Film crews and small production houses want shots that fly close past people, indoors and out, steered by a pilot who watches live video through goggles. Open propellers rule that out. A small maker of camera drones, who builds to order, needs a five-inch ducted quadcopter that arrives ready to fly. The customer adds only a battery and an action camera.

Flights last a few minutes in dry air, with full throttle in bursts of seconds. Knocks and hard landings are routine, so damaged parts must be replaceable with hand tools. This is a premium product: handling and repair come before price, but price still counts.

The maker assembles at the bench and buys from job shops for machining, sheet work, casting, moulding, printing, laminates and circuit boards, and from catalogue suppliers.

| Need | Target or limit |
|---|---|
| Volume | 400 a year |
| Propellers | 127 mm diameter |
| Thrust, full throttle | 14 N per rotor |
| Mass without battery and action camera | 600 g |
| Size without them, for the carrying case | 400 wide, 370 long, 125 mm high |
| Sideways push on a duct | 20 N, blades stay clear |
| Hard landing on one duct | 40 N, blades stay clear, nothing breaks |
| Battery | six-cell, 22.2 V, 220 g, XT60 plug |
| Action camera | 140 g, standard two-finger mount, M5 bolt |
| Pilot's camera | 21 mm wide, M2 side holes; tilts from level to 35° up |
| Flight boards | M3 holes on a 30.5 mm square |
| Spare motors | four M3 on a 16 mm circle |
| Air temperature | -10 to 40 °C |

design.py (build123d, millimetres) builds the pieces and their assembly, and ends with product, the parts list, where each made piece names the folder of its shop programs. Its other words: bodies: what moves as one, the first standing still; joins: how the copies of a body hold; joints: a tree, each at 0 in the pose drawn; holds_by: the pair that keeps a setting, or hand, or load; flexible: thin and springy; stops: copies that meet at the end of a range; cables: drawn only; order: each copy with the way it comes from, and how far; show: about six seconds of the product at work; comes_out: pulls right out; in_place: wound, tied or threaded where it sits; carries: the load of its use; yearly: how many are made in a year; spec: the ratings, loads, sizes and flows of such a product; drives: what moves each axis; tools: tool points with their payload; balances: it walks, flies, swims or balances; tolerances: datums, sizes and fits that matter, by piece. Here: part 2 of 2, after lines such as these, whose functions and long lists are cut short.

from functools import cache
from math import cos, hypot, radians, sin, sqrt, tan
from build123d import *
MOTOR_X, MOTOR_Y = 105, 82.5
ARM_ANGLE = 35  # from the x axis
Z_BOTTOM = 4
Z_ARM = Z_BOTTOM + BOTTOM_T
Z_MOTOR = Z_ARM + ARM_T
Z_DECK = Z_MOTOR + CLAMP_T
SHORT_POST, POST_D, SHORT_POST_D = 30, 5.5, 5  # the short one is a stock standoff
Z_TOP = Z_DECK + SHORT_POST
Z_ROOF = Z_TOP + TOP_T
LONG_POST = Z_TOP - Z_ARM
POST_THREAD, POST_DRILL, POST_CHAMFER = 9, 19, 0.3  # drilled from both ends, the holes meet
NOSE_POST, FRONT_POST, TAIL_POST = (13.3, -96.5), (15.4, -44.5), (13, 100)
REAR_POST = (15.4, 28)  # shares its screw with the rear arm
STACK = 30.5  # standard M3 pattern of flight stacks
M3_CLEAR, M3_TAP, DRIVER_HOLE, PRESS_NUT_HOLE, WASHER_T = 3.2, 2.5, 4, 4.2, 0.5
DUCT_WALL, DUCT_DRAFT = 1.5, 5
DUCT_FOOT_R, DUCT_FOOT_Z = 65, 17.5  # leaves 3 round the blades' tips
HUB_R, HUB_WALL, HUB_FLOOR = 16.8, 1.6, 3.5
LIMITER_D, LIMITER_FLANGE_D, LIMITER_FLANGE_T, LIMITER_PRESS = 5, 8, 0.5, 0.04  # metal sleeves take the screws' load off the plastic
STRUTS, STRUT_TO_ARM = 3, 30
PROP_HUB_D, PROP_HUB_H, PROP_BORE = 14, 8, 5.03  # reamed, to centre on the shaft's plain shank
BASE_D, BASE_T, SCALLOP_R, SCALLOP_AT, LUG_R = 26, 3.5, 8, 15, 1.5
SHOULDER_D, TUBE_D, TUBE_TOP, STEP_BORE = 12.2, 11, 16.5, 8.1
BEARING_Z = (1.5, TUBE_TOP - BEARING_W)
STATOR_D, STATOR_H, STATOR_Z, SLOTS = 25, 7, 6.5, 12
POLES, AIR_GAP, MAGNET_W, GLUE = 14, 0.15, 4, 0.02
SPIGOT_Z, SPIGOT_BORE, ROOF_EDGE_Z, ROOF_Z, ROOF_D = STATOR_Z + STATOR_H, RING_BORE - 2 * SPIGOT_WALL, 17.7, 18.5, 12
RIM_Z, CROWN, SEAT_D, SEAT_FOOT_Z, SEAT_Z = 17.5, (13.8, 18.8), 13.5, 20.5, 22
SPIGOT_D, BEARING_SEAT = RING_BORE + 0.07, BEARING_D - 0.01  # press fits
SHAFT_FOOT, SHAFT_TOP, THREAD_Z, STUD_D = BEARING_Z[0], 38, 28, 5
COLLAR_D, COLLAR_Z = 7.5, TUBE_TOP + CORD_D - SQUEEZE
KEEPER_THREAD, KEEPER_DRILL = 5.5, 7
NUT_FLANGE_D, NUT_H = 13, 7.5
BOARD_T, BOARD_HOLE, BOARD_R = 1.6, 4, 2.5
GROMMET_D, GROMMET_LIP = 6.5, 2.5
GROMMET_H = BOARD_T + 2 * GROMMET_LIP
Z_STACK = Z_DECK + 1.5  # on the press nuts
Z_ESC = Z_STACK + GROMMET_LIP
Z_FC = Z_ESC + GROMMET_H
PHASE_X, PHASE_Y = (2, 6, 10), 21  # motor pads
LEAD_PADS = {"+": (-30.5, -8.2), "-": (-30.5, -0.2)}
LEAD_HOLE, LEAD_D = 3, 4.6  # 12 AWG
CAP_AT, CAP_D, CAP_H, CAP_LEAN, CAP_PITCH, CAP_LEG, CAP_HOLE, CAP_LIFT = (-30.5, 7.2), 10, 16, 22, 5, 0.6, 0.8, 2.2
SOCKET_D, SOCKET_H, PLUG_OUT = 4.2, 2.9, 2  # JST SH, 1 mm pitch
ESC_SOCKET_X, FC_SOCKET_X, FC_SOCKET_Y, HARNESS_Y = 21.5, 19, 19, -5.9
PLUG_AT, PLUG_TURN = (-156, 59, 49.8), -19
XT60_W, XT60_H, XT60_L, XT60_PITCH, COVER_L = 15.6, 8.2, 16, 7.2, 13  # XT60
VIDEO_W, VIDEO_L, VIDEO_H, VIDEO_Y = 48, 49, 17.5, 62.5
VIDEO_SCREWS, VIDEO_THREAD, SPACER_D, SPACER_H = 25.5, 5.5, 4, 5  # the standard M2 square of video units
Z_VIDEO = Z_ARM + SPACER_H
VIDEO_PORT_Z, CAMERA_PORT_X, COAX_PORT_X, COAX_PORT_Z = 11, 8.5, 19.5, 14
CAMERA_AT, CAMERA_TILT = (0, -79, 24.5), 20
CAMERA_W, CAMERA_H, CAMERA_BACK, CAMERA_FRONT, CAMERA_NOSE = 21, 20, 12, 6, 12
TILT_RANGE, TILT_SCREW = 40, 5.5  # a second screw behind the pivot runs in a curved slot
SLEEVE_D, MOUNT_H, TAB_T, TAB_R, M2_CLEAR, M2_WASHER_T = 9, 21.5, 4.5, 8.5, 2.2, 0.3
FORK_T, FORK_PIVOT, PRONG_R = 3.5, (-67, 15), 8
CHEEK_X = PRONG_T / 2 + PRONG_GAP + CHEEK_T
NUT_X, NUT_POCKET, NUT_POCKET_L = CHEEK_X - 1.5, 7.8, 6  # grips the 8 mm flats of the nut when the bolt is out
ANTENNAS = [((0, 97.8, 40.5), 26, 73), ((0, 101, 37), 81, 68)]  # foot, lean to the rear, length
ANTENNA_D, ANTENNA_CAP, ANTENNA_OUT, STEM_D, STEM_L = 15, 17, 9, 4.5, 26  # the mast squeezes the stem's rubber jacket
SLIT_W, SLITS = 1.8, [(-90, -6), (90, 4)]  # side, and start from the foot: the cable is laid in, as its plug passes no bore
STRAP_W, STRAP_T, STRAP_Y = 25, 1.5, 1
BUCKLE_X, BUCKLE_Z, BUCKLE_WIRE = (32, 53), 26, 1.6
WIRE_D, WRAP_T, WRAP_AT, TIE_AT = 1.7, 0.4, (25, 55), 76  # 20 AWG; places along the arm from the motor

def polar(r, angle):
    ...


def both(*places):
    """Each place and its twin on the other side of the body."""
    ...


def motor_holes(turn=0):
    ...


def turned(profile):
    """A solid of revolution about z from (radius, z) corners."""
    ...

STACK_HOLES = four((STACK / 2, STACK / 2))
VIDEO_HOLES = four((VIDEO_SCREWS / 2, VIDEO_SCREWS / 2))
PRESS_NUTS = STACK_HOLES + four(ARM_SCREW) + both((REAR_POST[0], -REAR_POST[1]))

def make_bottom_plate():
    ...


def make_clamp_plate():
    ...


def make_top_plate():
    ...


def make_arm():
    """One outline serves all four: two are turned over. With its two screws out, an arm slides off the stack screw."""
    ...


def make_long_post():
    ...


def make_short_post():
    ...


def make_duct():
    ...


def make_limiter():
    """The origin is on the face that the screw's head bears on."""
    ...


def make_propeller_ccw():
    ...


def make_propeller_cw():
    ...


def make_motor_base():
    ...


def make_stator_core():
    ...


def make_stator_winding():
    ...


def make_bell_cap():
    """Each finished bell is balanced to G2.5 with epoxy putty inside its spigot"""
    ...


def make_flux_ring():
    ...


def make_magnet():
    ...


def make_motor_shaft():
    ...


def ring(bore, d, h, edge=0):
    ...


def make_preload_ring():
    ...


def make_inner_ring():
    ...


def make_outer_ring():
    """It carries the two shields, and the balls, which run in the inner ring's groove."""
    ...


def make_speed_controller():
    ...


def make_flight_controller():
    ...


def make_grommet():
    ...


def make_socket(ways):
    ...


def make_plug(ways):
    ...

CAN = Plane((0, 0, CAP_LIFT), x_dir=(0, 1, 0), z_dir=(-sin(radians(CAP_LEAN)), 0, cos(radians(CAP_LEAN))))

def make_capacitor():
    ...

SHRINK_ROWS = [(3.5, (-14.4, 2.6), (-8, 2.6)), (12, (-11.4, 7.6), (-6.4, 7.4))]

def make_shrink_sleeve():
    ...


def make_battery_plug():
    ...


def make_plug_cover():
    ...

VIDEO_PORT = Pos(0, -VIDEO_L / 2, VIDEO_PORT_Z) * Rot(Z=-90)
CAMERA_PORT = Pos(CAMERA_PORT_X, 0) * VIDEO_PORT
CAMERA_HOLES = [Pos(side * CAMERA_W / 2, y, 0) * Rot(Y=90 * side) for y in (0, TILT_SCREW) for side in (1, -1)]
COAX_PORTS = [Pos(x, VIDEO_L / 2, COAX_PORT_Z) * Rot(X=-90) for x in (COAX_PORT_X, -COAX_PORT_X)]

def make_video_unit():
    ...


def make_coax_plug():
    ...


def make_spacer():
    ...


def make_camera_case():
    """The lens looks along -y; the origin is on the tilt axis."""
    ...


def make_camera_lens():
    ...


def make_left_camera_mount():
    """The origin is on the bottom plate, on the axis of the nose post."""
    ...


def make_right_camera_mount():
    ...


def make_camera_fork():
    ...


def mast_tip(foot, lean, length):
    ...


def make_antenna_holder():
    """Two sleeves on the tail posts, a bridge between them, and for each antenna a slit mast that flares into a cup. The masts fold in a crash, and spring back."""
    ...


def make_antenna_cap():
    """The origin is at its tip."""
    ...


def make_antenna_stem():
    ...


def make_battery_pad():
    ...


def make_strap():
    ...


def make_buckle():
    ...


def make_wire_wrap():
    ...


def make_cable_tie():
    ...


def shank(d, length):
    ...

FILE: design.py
def make_button_screw(d, length):
    """ISO 7380"""
    head, high, key = {3: (5.7, 1.65, 2), 5: (9.5, 2.75, 3)}[d]
    with BuildPart() as screw:
        with BuildSketch(Plane.XZ):
            with BuildLine():
                Polyline((0.2 * head, high), (0, high), *shank(d, length), (head / 2, 0), (head / 2, 0.15 * high))
                RadiusArc((0.2 * head, high), (head / 2, 0.15 * high), 0.6 * head)
            make_face()
        revolve(axis=Axis.Z)
        with BuildSketch(Plane.XY.offset(high)):
            RegularPolygon(key / 2, 6, major_radius=False)
        extrude(amount=-0.6 * high, mode=Mode.SUBTRACT)
    return screw.part


def make_m2_screw(length):
    """ISO 4762"""
    with BuildPart() as screw:
        add(turned([*shank(2, length), (1.9, 0), (1.9, 1.8), (1.75, 2), (0, 2)]))
        with BuildSketch(Plane.XY.offset(2)):
            RegularPolygon(1.5 / 2, 6, major_radius=False)
        extrude(amount=-1.1, mode=Mode.SUBTRACT)
    return screw.part


def nut(d, flats, high, collar=(), flange=()):
    corner, r = flats / sqrt(3), flats / 2
    with BuildPart() as part:
        with BuildSketch():
            RegularPolygon(r, 6, major_radius=False)
        extrude(amount=high)
        add(turned([(0, 0), (r, 0), (corner + 0.1, 0.15 * d), (corner + 0.1, high - 0.15 * d), (r, high), (0, high)]), mode=Mode.INTERSECT)
        for profile in (collar, flange):
            if profile:
                add(turned(profile))
        Hole(d / 2)
    return part.part


def make_prop_nut():
    return nut(5, 8, 5, [(0, 5), (3.9, 5), (3.9, NUT_H - 0.6), (3.3, NUT_H), (0, NUT_H)], [(0, 0), (NUT_FLANGE_D / 2, 0), (NUT_FLANGE_D / 2, 0.9), (4, 1.9), (0, 1.9)])


def make_stack_nut():
    return nut(3, 5.5, 2.4, [(0, 2.4), (2.6, 2.4), (2.6, 3.5), (2.2, 4), (0, 4)])


def make_fork_nut():
    return nut(5, 8, 4.7)


def make_press_nut():
    with BuildPart() as part:
        add(turned([(1.5, -0.9), (PRESS_NUT_HOLE / 2, -0.9), (PRESS_NUT_HOLE / 2, 0), (3.15, 0), (3.15, 1.5), (1.5, 1.5)]))
    return part.part


def make_washer():
    return ring(M3_CLEAR, 7, WASHER_T)


def make_m2_washer():
    return ring(M2_CLEAR, 5, M2_WASHER_T)


# ---------------------------------------------------------------- Places
# name, side in x and y, hand, and the angles of a blade, of a vent and of the duct on its screws
ROTORS = [("front right", -1, -1, -1, 7, 48, 0), ("front left", 1, -1, 1, 42, 65, 0), ("rear left", 1, 1, -1, 52, 85, 180), ("rear right", -1, 1, 1, 53, 30, 90)]


def arm_heading(sx, sy):
    """From the motor toward the body."""
    return (90 + sx * (90 - ARM_ANGLE)) * -sy


AXES = [Pos(sx * MOTOR_X, sy * MOTOR_Y) for _, sx, sy, *_ in ROTORS]
ARMS = [axis * Rot(Z=arm_heading(sx, sy)) for axis, (_, sx, sy, *_) in zip(AXES, ROTORS)]
MOTORS = [arm * Pos(0, 0, Z_MOTOR) for arm in ARMS]
BELLS = [axis * Pos(0, 0, Z_MOTOR) * Rot(Z=rotor[5]) for axis, rotor in zip(AXES, ROTORS)]
PROPS = [axis * Pos(0, 0, Z_MOTOR + SEAT_Z) * Rot(Z=rotor[4]) for axis, rotor in zip(AXES, ROTORS)]
DUCTS = [arm * Rot(Z=rotor[6] - STRUT_TO_ARM) for arm, rotor in zip(ARMS, ROTORS)]
LIMITERS = [arm * Pos(x, y, Z_ARM - HUB_FLOOR - LIMITER_FLANGE_T) for arm in ARMS for x, y in motor_holes()]
CAMERA = Pos(CAMERA_AT) * Rot(X=-CAMERA_TILT)
VIDEO = Pos(0, VIDEO_Y, Z_VIDEO)
CAPACITOR = Pos(*CAP_AT, Z_ESC + BOARD_T)
PLUG = Pos(PLUG_AT) * Rot(Z=PLUG_TURN)
STACK_SOCKETS = [Pos(ESC_SOCKET_X, HARNESS_Y, Z_ESC + BOARD_T), Pos(FC_SOCKET_X, HARNESS_Y, Z_FC + BOARD_T)]
VIDEO_SOCKET = Pos(0, FC_SOCKET_Y, Z_FC + BOARD_T) * Rot(Z=90)
COAX_PLUGS = [VIDEO * port * Rot(Z=turn) for port, turn in zip(COAX_PORTS, (180, 0))]
FORK_AXIS = (0, FORK_PIVOT[0], Z_ROOF + FORK_PIVOT[1])
UP = Rot(X=180)  # a screw that goes in from below

if __name__ == "__main__":
    arm, duct, long_post, short_post = make_arm(), make_duct(), make_long_post(), make_short_post()
    base, core, winding, cap, flux_ring, magnet, shaft = make_motor_base(), make_stator_core(), make_stator_winding(), make_bell_cap(), make_flux_ring(), make_magnet(), make_motor_shaft()
    inner_ring, outer_ring, preload_ring, prop_nut = make_inner_ring(), make_outer_ring(), make_preload_ring(), make_prop_nut()
    m3 = {length: make_button_screw(3, length) for length in (8, 12, 16, 30)}
    m2 = {length: make_m2_screw(length) for length in (5, 8, 12)}
    press_nut, stack_nut, washer, m2_washer, grommet, limiter = make_press_nut(), make_stack_nut(), make_washer(), make_m2_washer(), make_grommet(), make_limiter()
    stack_socket, stack_plug, video_plug, coax_plug = make_socket(8), make_plug(8), make_plug(6), make_coax_plug()
    antenna_cap, antenna_stem, spacer, wrap, tie = make_antenna_cap(), make_antenna_stem(), make_spacer(), make_wire_wrap(), make_cable_tie()
    assembly = Compound(children=[
        Pos(0, 0, Z_BOTTOM) * make_bottom_plate(),  # Bottom plate-1
        Pos(0, 0, Z_MOTOR) * make_clamp_plate(),  # Clamp plate-1
        Pos(0, 0, Z_TOP) * make_top_plate(),  # Top plate-1
        *[place * (Pos(0, 0, Z_ARM) if sx == sy else Pos(0, 0, Z_MOTOR) * UP) * arm for place, (_, sx, sy, *_) in zip(ARMS, ROTORS)],  # Arm
        *[Pos(x, y, Z_ARM) * long_post for x, y in both(NOSE_POST, TAIL_POST)],  # Long post
        *[Pos(x, y, Z_DECK) * short_post for x, y in both(FRONT_POST, REAR_POST)],  # Short post
        *[Pos(x, y, Z_DECK) * press_nut for x, y in PRESS_NUTS],  # Press nut
        *[Pos(x, y, Z_BOTTOM) * UP * m3[12] for x, y in PRESS_NUTS[len(STACK_HOLES):]],  # Arm screw
        *[Pos(x, y, Z_BOTTOM) * UP * m3[16] for x, y in both(REAR_POST)],  # Rear arm screw
        *[Pos(x, y, Z_BOTTOM) * UP * m3[30] for x, y in STACK_HOLES],  # Stack screw
        *[Pos(x, y, Z_BOTTOM) * UP * m3[8] for x, y in both(NOSE_POST, TAIL_POST)],  # Post screw
        *[Pos(x, y, Z_MOTOR) * UP * m3[8] for x, y in both(FRONT_POST)],  # Post screw
        *[Pos(x, y, Z_ROOF) * m3[8] for x, y in both(REAR_POST, TAIL_POST)],  # Post screw
        *[place * duct for place in DUCTS],  # Duct
        *[place * limiter for place in LIMITERS],  # Limiter
        *[place * UP * m3[12] for place in LIMITERS],  # Motor screw
        *[place * base for place in MOTORS],  # Motor base
        *[place * core for place in MOTORS],  # Stator core
        *[place * winding for place in MOTORS],  # Stator winding
        *[place * Pos(0, 0, z) * outer_ring for place in MOTORS for z in BEARING_Z],  # Bearing outer ring
        *[place * Pos(0, 0, z) * inner_ring for place in BELLS for z in BEARING_Z],  # Bearing inner ring
        *[place * cap for place in BELLS],  # Bell cap
        *[place * flux_ring for place in BELLS],  # Flux ring
        *[place * Rot(Z=360 * k / POLES) * magnet for place in BELLS for k in range(POLES)],  # Magnet
        *[place * shaft for place in BELLS],  # Motor shaft
        *[place * Pos(0, 0, (TUBE_TOP + COLLAR_Z) / 2) * preload_ring for place in BELLS],  # Preload ring
        *[place * Pos(0, 0, SHAFT_FOOT - M2_WASHER_T) * m2_washer for place in BELLS],  # Shaft washer
        *[place * Pos(0, 0, SHAFT_FOOT - M2_WASHER_T) * UP * m2[5] for place in BELLS],  # Shaft screw
        *[place * make_propeller_cw() for place in PROPS[0::2]],  # Propeller CW
        *[place * make_propeller_ccw() for place in PROPS[1::2]],  # Propeller CCW
        *[place * Pos(0, 0, PROP_HUB_H) * prop_nut for place in PROPS],  # Propeller nut
        *[place * Pos(WRAP_AT[0], 0, Z_ARM) * wrap for place in ARMS],  # Wire wrap
        *[place * Pos(TIE_AT, 0, Z_ARM) * tie for place in ARMS],  # Cable tie
        Pos(0, 0, Z_ESC) * make_speed_controller(),  # Speed controller-1
        Pos(0, 0, Z_FC) * make_flight_controller(),  # Flight controller-1
        *[Pos(x, y, z - GROMMET_LIP) * grommet for z in (Z_ESC, Z_FC) for x, y in STACK_HOLES],  # Grommet
        *[Pos(x, y, Z_STACK + 2 * GROMMET_H) * stack_nut for x, y in STACK_HOLES],  # Stack nut
        *[place * stack_socket for place in STACK_SOCKETS],  # Harness socket
        *[place * stack_plug for place in STACK_SOCKETS],  # Harness plug
        VIDEO_SOCKET * make_socket(6),  # Video socket-1
        *[place * video_plug for place in (VIDEO_SOCKET, VIDEO * VIDEO_PORT)],  # Video plug
        CAPACITOR * make_capacitor(),  # Capacitor-1
        CAPACITOR * make_shrink_sleeve(),  # Shrink sleeve-1
        PLUG * make_battery_plug(),  # Battery plug-1
        PLUG * make_plug_cover(),  # Plug cover-1
        *[Pos(x, VIDEO_Y + y, Z_ARM) * spacer for x, y in VIDEO_HOLES],  # Video spacer
        *[Pos(x, VIDEO_Y + y, Z_BOTTOM) * UP * m2[12] for x, y in VIDEO_HOLES],  # Video screw
        VIDEO * make_video_unit(),  # Video unit-1
        VIDEO * CAMERA_PORT * make_plug(4),  # Camera plug-1
        *[place * coax_plug for place in COAX_PLUGS],  # Coax plug
        Pos(0, 0, 0) * make_antenna_holder(),  # Antenna holder-1
        *[mast_tip(*mast) * antenna_cap for mast in ANTENNAS],  # Antenna cap
        *[mast_tip(*mast) * antenna_stem for mast in ANTENNAS],  # Antenna stem
        CAMERA * make_camera_case(),  # Camera case-1
        CAMERA * make_camera_lens(),  # Camera lens-1
        Pos(*NOSE_POST, Z_ARM) * make_left_camera_mount(),  # Left camera mount-1
        Pos(-NOSE_POST[0], NOSE_POST[1], Z_ARM) * make_right_camera_mount(),  # Right camera mount-1
        *[CAMERA * hole * Pos(0, 0, TAB_T) * m2_washer for hole in CAMERA_HOLES],  # Camera washer
        *[CAMERA * hole * Pos(0, 0, TAB_T + M2_WASHER_T) * m2[8] for hole in CAMERA_HOLES],  # Camera screw
        Pos(0, 0, Z_ROOF) * make_camera_fork(),  # Camera fork-1
        *[Pos(x, y, Z_ROOF + FORK_T) * washer for x, y in both(NOSE_POST, FRONT_POST)],  # Fork washer
        *[Pos(x, y, Z_ROOF + FORK_T + WASHER_T) * m3[12] for x, y in both(NOSE_POST, FRONT_POST)],  # Fork screw
        Pos(FORK_AXIS) * Rot(Y=-90) * Pos(0, 0, CHEEK_X) * make_button_screw(5, 20),  # Fork bolt-1
        Pos(FORK_AXIS) * Plane.YZ.offset(NUT_X).location * make_fork_nut(),  # Fork nut-1
        Pos(0, 0, Z_ROOF) * make_battery_pad(),  # Battery pad-1
        Pos(0, STRAP_Y, 0) * make_strap(),  # Strap-1
        Pos(sum(BUCKLE_X) / 2, STRAP_Y, BUCKLE_Z) * make_buckle(),  # Buckle-1
    ])


def named(piece, *numbers):
    return [f"{piece}-{n}" for n in numbers]


def every(piece, count):
    return named(piece, *range(1, count + 1))


def share(piece, n, count):
    """The copies that belong to the n-th rotor."""
    return named(piece, *range((n - 1) * count + 1, n * count + 1))


def point(place, *local):
    return list((place * Pos(*local)).position)


def cable(d, finish, points, first="frame"):
    """A cable through the points, heading at each from its neighbour before to its neighbour after."""
    ways = [(Vector(*points[min(k + 1, len(points) - 1)]) - Vector(*points[max(k - 1, 0)])).normalized() for k in range(len(points))]
    return {"d": d, "finish": finish, "through": [["frame" if k else first, list(p), list(way)] for k, (p, way) in enumerate(zip(points, ways))]}


def motor_wire(place, sx, sy, k):
    """From the winding along the arm, between grommet and post, to its pad."""
    aside, z = (k - 1) * (WIRE_D + 0.1), Z_ESC + BOARD_T + WIRE_D / 2
    on_top = [point(place, s, sx * sy * aside, h) for s, h in ((9, 4.5), (15.5, 1.8), (22, 1), (28, 1), (TIE_AT - 5, 1), (TIE_AT + 2, 1), (86, 3.6))]
    y = PHASE_Y + 0.8 - aside
    inside = [(23.8, y + 2.2, z - 0.2), (STACK / 2, y, z + 0.1), (PHASE_X[k], min(y, PHASE_Y + 0.8), z)]
    return cable(WIRE_D, "black silicone", on_top + [(sx * x, sy * y, z) for x, y, z in inside])


def battery_lead(pole, k, finish, arch):
    sleeve = [point(CAPACITOR * CAN.location, *row[1 + k], row[0]) for row in SHRINK_ROWS]
    end = [point(PLUG, x, (k - 0.5) * XT60_PITCH, 0) for x in (COVER_L + 6, COVER_L, 0)]
    return cable(LEAD_D, finish, [(*LEAD_PADS[pole], Z_ESC + BOARD_T), *sleeve, *arch, *end])


def ribbon(start, end, colours, between):
    """The wires of a harness, from the back of one plug to the back of the other."""
    turn = 1 if start.x_axis.direction.dot(end.x_axis.direction) > 0 else -1
    wires = []
    for k, colour in enumerate(colours):
        y = k - (len(colours) - 1) / 2
        wires.append(cable(0.8, f"{colour} silicone", [point(start, PLUG_OUT, y, SOCKET_H / 2), *[point(start, x, y, z + SOCKET_H / 2) for x, z in between], point(end, PLUG_OUT, turn * y, SOCKET_H / 2)]))
    return wires


def antenna_cable(n, between, in_mast):
    """in_mast: places as (toward the slit's side, up from the foot)."""
    tip, length = mast_tip(*ANTENNAS[n]) * Rot(Z=SLITS[n][0]), ANTENNAS[n][2]
    return cable(1.4, "black plastic", [point(COAX_PLUGS[n], 5, 0, 2.5), point(COAX_PLUGS[n], 8, 0, 2.5), *between, *[point(tip, out, 0, up - length) for out, up in in_mast], point(tip, 0, 0, -ANTENNA_CAP - STEM_L)])


def put(copies, way, travel=25):
    return {"put": copies, "from": list(way), "travel": travel}


ABOVE, BELOW = (0, 0, 1), (0, 0, -1)
FOUR = (1, 2, 3, 4)
PROP_NAMES = ["Propeller CW-1", "Propeller CCW-1", "Propeller CW-2", "Propeller CCW-2"]


def motor_steps(n):
    """The duct drops over the arm's end through a gap between two struts, slides in under it and is lifted onto its pilot; four screws then hold duct and motor."""
    outer, inner = share("Bearing outer ring", n, 2), share("Bearing inner ring", n, 2)
    gap = ARMS[n - 1].orientation.Z + {0: STRUT_TO_ARM, 90: 0, 180: -STRUT_TO_ARM}[ROTORS[n - 1][6]]
    bell = [{"put": [f"Bell cap-{n}"]}, put([f"Motor shaft-{n}"], BELOW), put([f"Flux ring-{n}"], BELOW), put(share("Magnet", n, POLES), BELOW), put([f"Preload ring-{n}"], BELOW)]
    return [{"group": f"duct {n}", "steps": [{"put": [f"Duct-{n}"]}, put(share("Limiter", n, 4), BELOW)]},
            {"put": [f"@duct {n}"], "path": [[0, 0, -2.5], [*polar(-41, gap), 0], [0, 0, 70]]},
            {"group": f"motor {n}", "steps": [
                {"put": [f"Motor base-{n}"]}, put([outer[0], inner[0]], BELOW), put([outer[1], inner[1]], ABOVE), put([f"Stator core-{n}", f"Stator winding-{n}"], ABOVE),
                {"group": f"bell {n}", "steps": bell}, put([f"@bell {n}"], ABOVE), put([f"Shaft washer-{n}"], BELOW), put([f"Shaft screw-{n}"], BELOW)]},
            put([f"@motor {n}"], ABOVE, 45), put(share("Motor screw", n, 4), BELOW)]


def thread(male, d, pitch, start, end):
    return {"male": male, "d": d, "pitch": pitch, "from": list(start), "to": list(end)}


def post_threads(length):
    return [thread(False, 3, 0.5, (0, 0, 0), (0, 0, POST_THREAD)), thread(False, 3, 0.5, (0, 0, length), (0, 0, length - POST_THREAD))]


CARBON = {"material": "phenolic laminate", "finish": "#17181c plastic"}
SOFT = {"material": "TPU", "finish": "#121316 plastic"}
RED = {"material": "aluminium 7075-T6", "finish": "#b3261e anodised"}
BLACK_STEEL = {"finish": "blackened steel"}
STATOR = "wound stator 2507, 12 slots, 1200 KV, 30 A"
CAMERA_UNIT = "digital FPV camera 21 mm, with coaxial cable"
ANTENNA = "antenna 5.8 GHz, circular polarised, capped, on a jacketed stem"
STRAP = "battery strap 25 x 280, hook and loop, steel buckle"
PLUG_UNIT = "XT60H battery plug, male, 60 A, with cover"

THREAD_LOCKED = [
    (every("Shaft screw", 4), every("Motor shaft", 4)),
    (every("Motor screw", 16), named("Motor base", *sorted(4 * FOUR))),
    (every("Video screw", 4), 4 * ["Video unit-1"]),
    (every("Camera screw", 4), 4 * ["Camera case-1"]),
    (every("Stack screw", 4) + every("Arm screw", 6), every("Press nut", len(PRESS_NUTS))),
    (every("Rear arm screw", 2), named("Short post", 3, 4)),
    (every("Post screw", 10), every("Long post", 4) + every("Short post", 4) + named("Long post", 3, 4)),
    (every("Fork screw", 4), every("Long post", 2) + every("Short post", 2)),
]

product = {
    "name": "Five-inch ducted FPV quadcopter",
    "yearly": 400,
    "pieces": {
        "Bottom plate": {"folder": "bottom_plate", **CARBON},
        "Clamp plate": {"folder": "clamp_plate", **CARBON},
        "Top plate": {"folder": "top_plate", **CARBON},
        "Arm": {"folder": "arm", "material": "carbon fibre laminate", "finish": "#17181c plastic"},  # outer fibres along the arm
        "Long post": {"folder": "long_post", "material": "aluminium 6061-T6", "finish": "#24262b anodised", "threads": post_threads(LONG_POST)},
        "Duct": {"folder": "duct", "material": "PC", "finish": "#1b1c22 plastic"},
        "Propeller CW": {"folder": "propeller_cw", "material": "PC", "finish": "#24252e clear plastic"},
        "Propeller CCW": {"folder": "propeller_ccw", "material": "PC", "finish": "#24252e clear plastic"},
        "Motor base": {"folder": "motor_base", **RED, "threads": [thread(False, 3, 0.5, (x, y, 0), (x, y, BASE_T)) for x, y in motor_holes()]},
        "Bell cap": {"folder": "bell_cap", **RED},
        "Flux ring": {"folder": "flux_ring", "material": "structural steel S355", "finish": "nickel steel"},
        "Motor shaft": {"folder": "motor_shaft", "material": "titanium grade 2", "finish": "titanium",
                        "threads": [thread(True, STUD_D, 0.8, (0, 0, THREAD_Z), (0, 0, SHAFT_TOP)), thread(False, 2, 0.4, (0, 0, SHAFT_FOOT), (0, 0, SHAFT_FOOT + KEEPER_THREAD))]},
        "Speed controller": {"folder": "speed_controller", "material": "FR4", "finish": "#14161a plastic"},
        "Flight controller": {"folder": "flight_controller", "material": "FR4", "finish": "#14161a plastic"},
        "Camera fork": {"folder": "camera_fork", **SOFT},
        "Left camera mount": {"folder": "left_camera_mount", **SOFT},
        "Right camera mount": {"folder": "right_camera_mount", **SOFT},
        "Antenna holder": {"folder": "antenna_holder", **SOFT},
        "Battery pad": {"folder": "battery_pad", "material": "rubber", "finish": "#1e2026 rubber"},
        "Short post": {"bought": "round standoff M3 x 30, outside 5, tapped at both ends, aluminium", "material": "aluminium", "finish": "#24262b anodised", "grams": 1.2, "threads": post_threads(SHORT_POST)},
        "Limiter": {"bought": "flanged compression limiter M3, 5 x 4, knurled, aluminium", "material": "aluminium", "finish": "aluminium", "grams": 0.17},  # its knurl takes up the moulding's scatter, and is drawn plain
        "Stator core": {"bought": STATOR, "material": "silicon steel", "finish": "#55605a paint", "grams": 11},
        "Stator winding": {"bought": STATOR, "material": "copper", "finish": "#8a4a24 copper", "grams": 6},
        "Magnet": {"bought": "arc magnet N52SH 7 x 4 x 1.2", "material": "neodymium", "finish": "nickel steel", "grams": 0.26},
        "Bearing outer ring": {"bought": "BEARING 684"},
        "Bearing inner ring": {"bought": "BEARING 684"},
        "Preload ring": {"bought": "ORING 4x1"},
        "Shaft washer": {"bought": "ISO7089 M2", **BLACK_STEEL},
        "Shaft screw": {"bought": "ISO4762 M2x5", **BLACK_STEEL},
        "Propeller nut": {"bought": "flanged nylon-insert lock nut M5, aluminium", "material": "aluminium", "finish": "#c8341f anodised", "grams": 0.9, "threads": [thread(False, 5, 0.8, (0, 0, 0), (0, 0, NUT_H))]},
        "Press nut": {"bought": "CLINCH M3", **BLACK_STEEL},  # the broaching kind, whose knurled shank cuts into laminate
        "Arm screw": {"bought": "ISO7380 M3x12", **BLACK_STEEL},
        "Rear arm screw": {"bought": "ISO7380 M3x16", **BLACK_STEEL},
        "Stack screw": {"bought": "ISO7380 M3x30", **BLACK_STEEL},
        "Post screw": {"bought": "ISO7380 M3x8", **BLACK_STEEL},
        "Motor screw": {"bought": "ISO7380 M3x12", **BLACK_STEEL},  # with a nylon locking patch, as liquid thread lock crazes polycarbonate
        "Fork screw": {"bought": "ISO7380 M3x12", "finish": "#4a4c55 steel"},
        "Fork washer": {"bought": "ISO7089 M3"},
        "Fork bolt": {"bought": "ISO7380 M5x20"},
        "Fork nut": {"bought": "ISO4032 M5"},
        "Camera screw": {"bought": "ISO4762 M2x8", **BLACK_STEEL},  # with a nylon locking patch, which bears being set again
        "Camera washer": {"bought": "ISO7089 M2", **BLACK_STEEL},
        "Stack nut": {"bought": "ISO10511 M3", "finish": "#1673b8 anodised"},  # in aluminium
        "Grommet": {"bought": "damping grommet M3 for a 4 mm hole, silicone", "material": "silicone", "finish": "#1d4f9c rubber", "grams": 0.15},
        "Harness socket": {"bought": "JST SH socket SM08B-SRSS-TB, 8 ways", "material": "PA6", "finish": "#e8e4d8 plastic", "grams": 0.15},
        "Harness plug": {"bought": "JST SH plug SHR-08V, 8 ways", "material": "PA6", "finish": "white plastic", "grams": 0.1},
        "Video socket": {"bought": "JST SH socket SM06B-SRSS-TB, 6 ways", "material": "PA6", "finish": "#e8e4d8 plastic", "grams": 0.12},
        "Video plug": {"bought": "JST SH plug SHR-06V, 6 ways", "material": "PA6", "finish": "white plastic", "grams": 0.1},
        "Capacitor": {"bought": "electrolytic capacitor 470 uF 35 V, low ESR, 10 x 16", "material": "aluminium", "finish": "aluminium", "grams": 2.5},
        "Shrink sleeve": {"bought": "heat-shrink sleeve 16 mm, translucent", "material": "polyolefin", "finish": "#3a3d4a clear plastic", "grams": 0.2, "flexible": True},
        "Battery plug": {"bought": PLUG_UNIT, "material": "PA6", "finish": "#f2b01e plastic", "grams": 3.4},
        "Plug cover": {"bought": PLUG_UNIT, "material": "PA6", "finish": "#4b4f60 plastic", "grams": 0.9},
        "Video unit": {"bought": "digital video and control link unit, 7.4 to 17.6 V, 9 W", "material": "aluminium", "finish": "#74777f paint", "grams": 37,
                       "threads": [thread(False, 2, 0.4, (x, y, 0), (x, y, VIDEO_THREAD)) for x, y in VIDEO_HOLES]},
        "Video spacer": {"bought": "round spacer M2 x 5, bore 2.2, outside 4, aluminium", "material": "aluminium", "finish": "#24262b anodised", "grams": 0.12},
        "Video screw": {"bought": "ISO4762 M2x12", **BLACK_STEEL},
        "Camera plug": {"bought": "keyed plug of a camera's coaxial cable", "material": "PA6", "finish": "black plastic", "grams": 0.1},
        "Coax plug": {"bought": "MMCX right-angle plug", "material": "brass", "finish": "gold", "grams": 0.7},
        "Antenna cap": {"bought": ANTENNA, "material": "ABS", "finish": "#1c1d22 plastic", "grams": 2.4},
        "Antenna stem": {"bought": ANTENNA, "material": "rubber", "finish": "black rubber", "grams": 0.6},
        "Camera case": {"bought": CAMERA_UNIT, "material": "aluminium", "finish": "#8b8e96 paint", "grams": 6,
                        "threads": [thread(False, 2, 0.4, point(hole, 0, 0, 0), point(hole, 0, 0, -4.5)) for hole in CAMERA_HOLES]},
        "Camera lens": {"bought": CAMERA_UNIT, "material": "glass", "finish": "#24272e plastic", "grams": 2.5},
        "Strap": {"bought": STRAP, "material": "fabric", "finish": "#23252b fabric", "grams": 5, "flexible": True},
        "Buckle": {"bought": STRAP, "material": "steel", "finish": "nickel steel", "grams": 1.5},
        "Wire wrap": {"bought": "cloth harness tape 30 mm", "material": "fabric", "finish": "#1e2026 fabric", "grams": 0.4, "flexible": True},
        "Cable tie": {"bought": "cable tie 2.5 x 100, nylon, 80 N", "material": "pa66", "finish": "black plastic", "grams": 0.2, "flexible": True},
    },
    "tolerances": {"Bell cap": {"features": [{"at": [SPIGOT_D / 2, 0, SPIGOT_Z + 1], "size": "h7"}]}},  # the spigot keeps its grip on the flux ring in frost
    "bodies": {
        "frame": ["Bottom plate-1"],
        **{f"{rotor[0]} rotor": [PROP_NAMES[n - 1], *share("Magnet", n, POLES), *share("Bearing inner ring", n, 2),
                                 *[f"{piece}-{n}" for piece in ("Bell cap", "Flux ring", "Motor shaft", "Preload ring", "Shaft washer", "Shaft screw", "Propeller nut")]] for n, rotor in zip(FOUR, ROTORS)},
        "camera": ["Camera case-1", "Camera lens-1", *every("Camera screw", 4), *every("Camera washer", 4)],
        "fork bolt": ["Fork bolt-1"],
    },

    "joins": [
        *[[nut, "Clamp plate-1", "press"] for nut in every("Press nut", len(PRESS_NUTS))],
        *[[ring, f"Motor base-{n}", "press"] for n in FOUR for ring in share("Bearing outer ring", n, 2)],
        *[[limiter, f"Duct-{n}", "press"] for n in FOUR for limiter in share("Limiter", n, 4)],
        *[[f"Stator core-{n}", f"Motor base-{n}", "glue"] for n in FOUR],
        *[[screw, tapped, "glue"] for screws, parts in THREAD_LOCKED for screw, tapped in zip(screws, parts)],  # medium thread lock or a nylon patch, which a key undoes
        *[[f"{piece}-{n}", f"Bell cap-{n}", "press"] for n in FOUR for piece in ("Motor shaft", "Flux ring")],
        *[[magnet, f"Flux ring-{n}", "glue"] for n in FOUR for magnet in share("Magnet", n, POLES)],
        *[[f"{piece}-{n}", f"Arm-{n}", "tie"] for n in FOUR for piece in ("Wire wrap", "Cable tie")],
        ["Harness socket-1", "Speed controller-1", "solder"], ["Capacitor-1", "Speed controller-1", "solder"],
        ["Harness socket-2", "Flight controller-1", "solder"], ["Video socket-1", "Flight controller-1", "solder"],
        # plugs are pushed in by hand, and held by their contacts and detents
        *[[f"Harness plug-{n}", f"Harness socket-{n}", "press"] for n in (1, 2)],
        ["Video plug-1", "Video socket-1", "press"], *[[plug, "Video unit-1", "press"] for plug in ("Video plug-2", "Camera plug-1", *every("Coax plug", 2))],
        ["Shrink sleeve-1", "Capacitor-1", "crimp"],  # shrunk on with hot air
        ["Fork nut-1", "Camera fork-1", "press"],
        ["Left camera mount-1", "Long post-1", "press"], ["Right camera mount-1", "Long post-2", "press"],
        *[["Antenna holder-1", other, "press"] for other in named("Long post", 3, 4) + every("Antenna stem", 2)],
        ["Battery pad-1", "Top plate-1", "glue"],
        ["Strap-1", "Top plate-1", "tie"],  # looped round the plate, and shut by its hook and loop
    ],
    "joints": [
        *[{"name": name, "type": "hinge", "on": "frame", "moves": f"{name} rotor", "at": [sx * MOTOR_X, sy * MOTOR_Y, Z_MOTOR + STATOR_Z], "axis": [0, 0, hand]} for name, sx, sy, hand, *_ in ROTORS],
        {"name": "camera tilt", "type": "hinge", "on": "frame", "moves": "camera", "at": list(CAMERA_AT), "axis": [-1, 0, 0], "range": [-CAMERA_TILT, TILT_RANGE - CAMERA_TILT],
         "holds_by": ["Camera case-1", "Left camera mount-1"]},
        # the action camera is not drawn: it tilts 0 to 45 degrees about this bolt, which draws the fork's cheeks onto its two fingers
        {"name": "action camera clamp", "type": "screw", "on": "frame", "moves": "fork bolt", "at": list(FORK_AXIS), "axis": [-1, 0, 0], "pitch": 0.8, "range": [0, 2340], "comes_out": True},
    ],
    "stops": [{"joint": "camera tilt", "at": up - CAMERA_TILT, "between": ["Camera screw-3", "Left camera mount-1"]} for up in (0, TILT_RANGE)],
    # 1200 rpm/V is 8 mN m/A: 0.12 N m at 15 A. At full throttle the propeller holds the motor to 21,000 rpm, 0.2 N m and 26 A, and lifts 14 N; it reaches 26,000 rpm as the propeller unloads
    "drives": [{"joint": rotor[0], "by": [f"Stator core-{n}", f"Flux ring-{n}"], "rated": 0.12, "peak": 0.2, "speed": 26000 * 6, "brake": False} for n, rotor in zip(FOUR, ROTORS)],
    "tools": [{"on": "Camera fork-1", "at": list(FORK_AXIS), "payload_kg": 0.14}],
    "balances": True,
    "carries": [{"on": ["Battery pad-1"], "newtons": 12}, {"on": ["Camera fork-1"], "newtons": 7.7}],  # battery and action camera at full thrust, 5.6 times their weight
    # Rails
    #   VBAT  22.2 V (25.2 V full), six-cell battery on the XT60 plug, about 10 A in a hover, 45 A at rated torque (the plug bears 60), 105 A in bursts of seconds: 12 AWG leads to the speed controller, its shunt and its capacitor
    #   10 V  0.2 A, converter on the speed controller: four gate drivers, and the 3.3 V regulator of its four processors and its current amplifier
    #   9 V   2 A, converter on the flight controller: video unit, through the six-wire harness; the camera is fed from the video unit by its coaxial cable
    #   5 V   2 A, converter on the flight controller: the pads for a receiver, and the 3.3 V regulator, which USB feeds on the bench
    #   3.3 V 0.6 A, regulator on the flight controller: processor, gyroscope, barometer and log memory
    # Each motor: three half bridges of its own on the speed controller, three 20 AWG silicone wires along its arm, 26 A peak. The 1.8 milliohm switches lose 5 W in all at rated torque and 15 W at the peak.
    #   No encoder or brake: the idle phase gives the position, and a rotor that gives none (a jammed one) is switched off.
    # The eight-wire harness takes VBAT (two wires), ground and the battery's current (25 mV/A) up to the flight controller, and four throttle signals down.
    # Stop: the pilot disarms by radio, loss of signal cuts the throttle, and pulling the XT60 plug isolates the craft. Like all of its kind it has no fuse; the flight controller warns of a low battery, and throttles back to 60 A before the plug overheats. Until a heating test has set the length of a burst, it allows none above 60 A.
    "cables": [
        *[motor_wire(place, sx, sy, k) for place, (_, sx, sy, *_) in zip(MOTORS, ROTORS) for k in range(3)],
        # unplugged, the battery lead lies over a duct; for flight it is tucked under the strap
        battery_lead("+", 0, "#d2402e silicone", [(-56, 5, 44), (-86, 27, 55), (-114, 40, 53)]),
        battery_lead("-", 1, "black silicone", [(-54, 13, 44), (-83, 36, 55), (-111, 47.5, 53)]),
        *ribbon(*STACK_SOCKETS, ["red", "red", "black", "yellow"] + ["white"] * 4, [(3.2, 0.1), (5.6, 3.3), (3.2, 6.4), (1, 6.6)]),
        # the video harness is 80 long: its slack lies in a loop over the unit
        *ribbon(VIDEO_SOCKET, VIDEO * VIDEO_PORT, ["red", "black", "white", "grey", "brown", "yellow"],
                [(3, 0.1), (6, 3), (7, 8), (12, 12), (22, 12), (32, 12), (36, 8.4), (32, 4.8), (24, 4.6), (15, 4.4), (11, 0.4), (14, -3.5), (16, -3.7)]),
        cable(2.2, "black plastic", [point(CAMERA, 0, CAMERA_BACK, 3), point(CAMERA, 0, CAMERA_BACK + 5, 3), (0, -48, 26), (2, -22, 35), (CAMERA_PORT_X, 17, 35),
                                     *[point(VIDEO * CAMERA_PORT, PLUG_OUT + out, 0, SOCKET_H / 2 + up) for out, up in ((9, 5.5), (2, 0.2), (0, 0))]], "camera"),
        antenna_cable(0, [(4, 91, 28)], [(0, -2), (0, 6)]),
        antenna_cable(1, [(-4, 92, 26), (-0.5, 101, 27.5)], [(6, 6.5), (1.6, 9.5), (0.2, 12.5), (0, 16)]),
    ],
    "order": [
        {"put": ["Bottom plate-1"]},
        put(every("Arm", 4), ABOVE),
        {"group": "deck", "steps": [{"put": ["Clamp plate-1"]}, put(every("Press nut", len(PRESS_NUTS)), ABOVE), put(named("Short post", 1, 2), ABOVE), put(named("Post screw", 5, 6), BELOW)]},
        put(["@deck"], ABOVE),
        put(every("Arm screw", 6), BELOW),
        put(named("Short post", 3, 4), ABOVE), put(every("Rear arm screw", 2), BELOW),
        put(every("Stack screw", 4), BELOW, 35),
        put(every("Long post", 4), ABOVE, 45), put(named("Post screw", *FOUR), BELOW),
        *[step for n in FOUR for step in motor_steps(n)],
        {"group": "speed controller", "steps": [{"put": ["Speed controller-1"]}, put(["Harness socket-1"], ABOVE), put(named("Grommet", *FOUR), ABOVE), put(["Capacitor-1"], ABOVE),
                                                {"put": ["Shrink sleeve-1"], "in_place": "threaded"}, put(["Harness plug-1"], (1, 0, 0))]},
        put(["@speed controller"], ABOVE, 40),
        {"put": every("Wire wrap", 4), "in_place": "wound"}, {"put": every("Cable tie", 4), "in_place": "tied"},
        {"group": "flight controller", "steps": [{"put": ["Flight controller-1"]}, put(["Harness socket-2", "Video socket-1"], ABOVE), put(named("Grommet", 5, 6, 7, 8), ABOVE), put(["Video plug-1"], (0, 1, 0))]},
        put(["@flight controller"], ABOVE, 40), put(every("Stack nut", 4), ABOVE), put(["Harness plug-2"], (1, 0, 0)),
        put(every("Video spacer", 4), ABOVE, 45),
        {"group": "video unit", "steps": [{"put": ["Video unit-1"]}, put(["Video plug-2"], (0, -1, 0)), put(every("Coax plug", 2), (0, 1, 0))]},
        put(["@video unit"], ABOVE, 45), put(every("Video screw", 4), BELOW),
        put(["Antenna holder-1"], ABOVE),
        *[put([f"Antenna cap-{n}", f"Antenna stem-{n}"], mast_tip(*mast).z_axis.direction, 45) for n, mast in zip((1, 2), ANTENNAS)],
        {"group": "camera", "steps": [{"put": ["Camera case-1", "Camera lens-1"]}, put(["Left camera mount-1"], (1, 0, 0)), put(["Right camera mount-1"], (-1, 0, 0)),
                                      *[put(named(piece, *pair), (side, 0, 0)) for pair, side in (((1, 3), 1), ((2, 4), -1)) for piece in ("Camera washer", "Camera screw")]]},
        put(["@camera"], ABOVE, 45), {"put": ["Camera plug-1"], "path": [[0, -5, 0], [0, 0, 25]]},
        put(["Top plate-1"], ABOVE, 70), put(named("Post screw", 7, 8, 9, 10), ABOVE),
        {"group": "fork", "steps": [{"put": ["Camera fork-1"]}, put(["Fork nut-1"], (1, 0, 0)), put(["Fork bolt-1"], (-1, 0, 0))]},
        put(["@fork"], ABOVE), put(every("Fork washer", 4), ABOVE), put(every("Fork screw", 4), ABOVE),
        put(["Battery pad-1"], ABOVE, 70),
        {"put": ["Strap-1", "Buckle-1"], "in_place": "threaded"},
        put(PROP_NAMES, ABOVE), put(every("Propeller nut", 4), ABOVE),
        put(["Battery plug-1", "Plug cover-1"], ABOVE),
    ],
    "show": [
        {"move": {"camera tilt": -CAMERA_TILT}, "seconds": 0.7},
        {"move": {"camera tilt": 35 - CAMERA_TILT}, "seconds": 0.8},
        {"move": {rotor[0]: 360 for rotor in ROTORS}, "seconds": 1.5},
        {"move": {rotor[0]: 2520 for rotor in ROTORS}, "seconds": 3, "steady": True},
    ],
    "spec": {
        "grams": 600,
        "volts": 22.2,
        "mates": [["Clamp plate-1", "holes 30.5"]],
        "loads": [{"on": "Motor base-1", "newtons": 14, "way": list(ABOVE)},  # full thrust, the same on each arm
                  {"on": "Duct-1", "newtons": 40, "way": list(ABOVE), "at": point(ARMS[0], -DUCT_FOOT_R - DUCT_WALL / 2, 0, DUCT_FOOT_Z)}],  # a hard landing on one ring: four times the take-off weight
    },
}
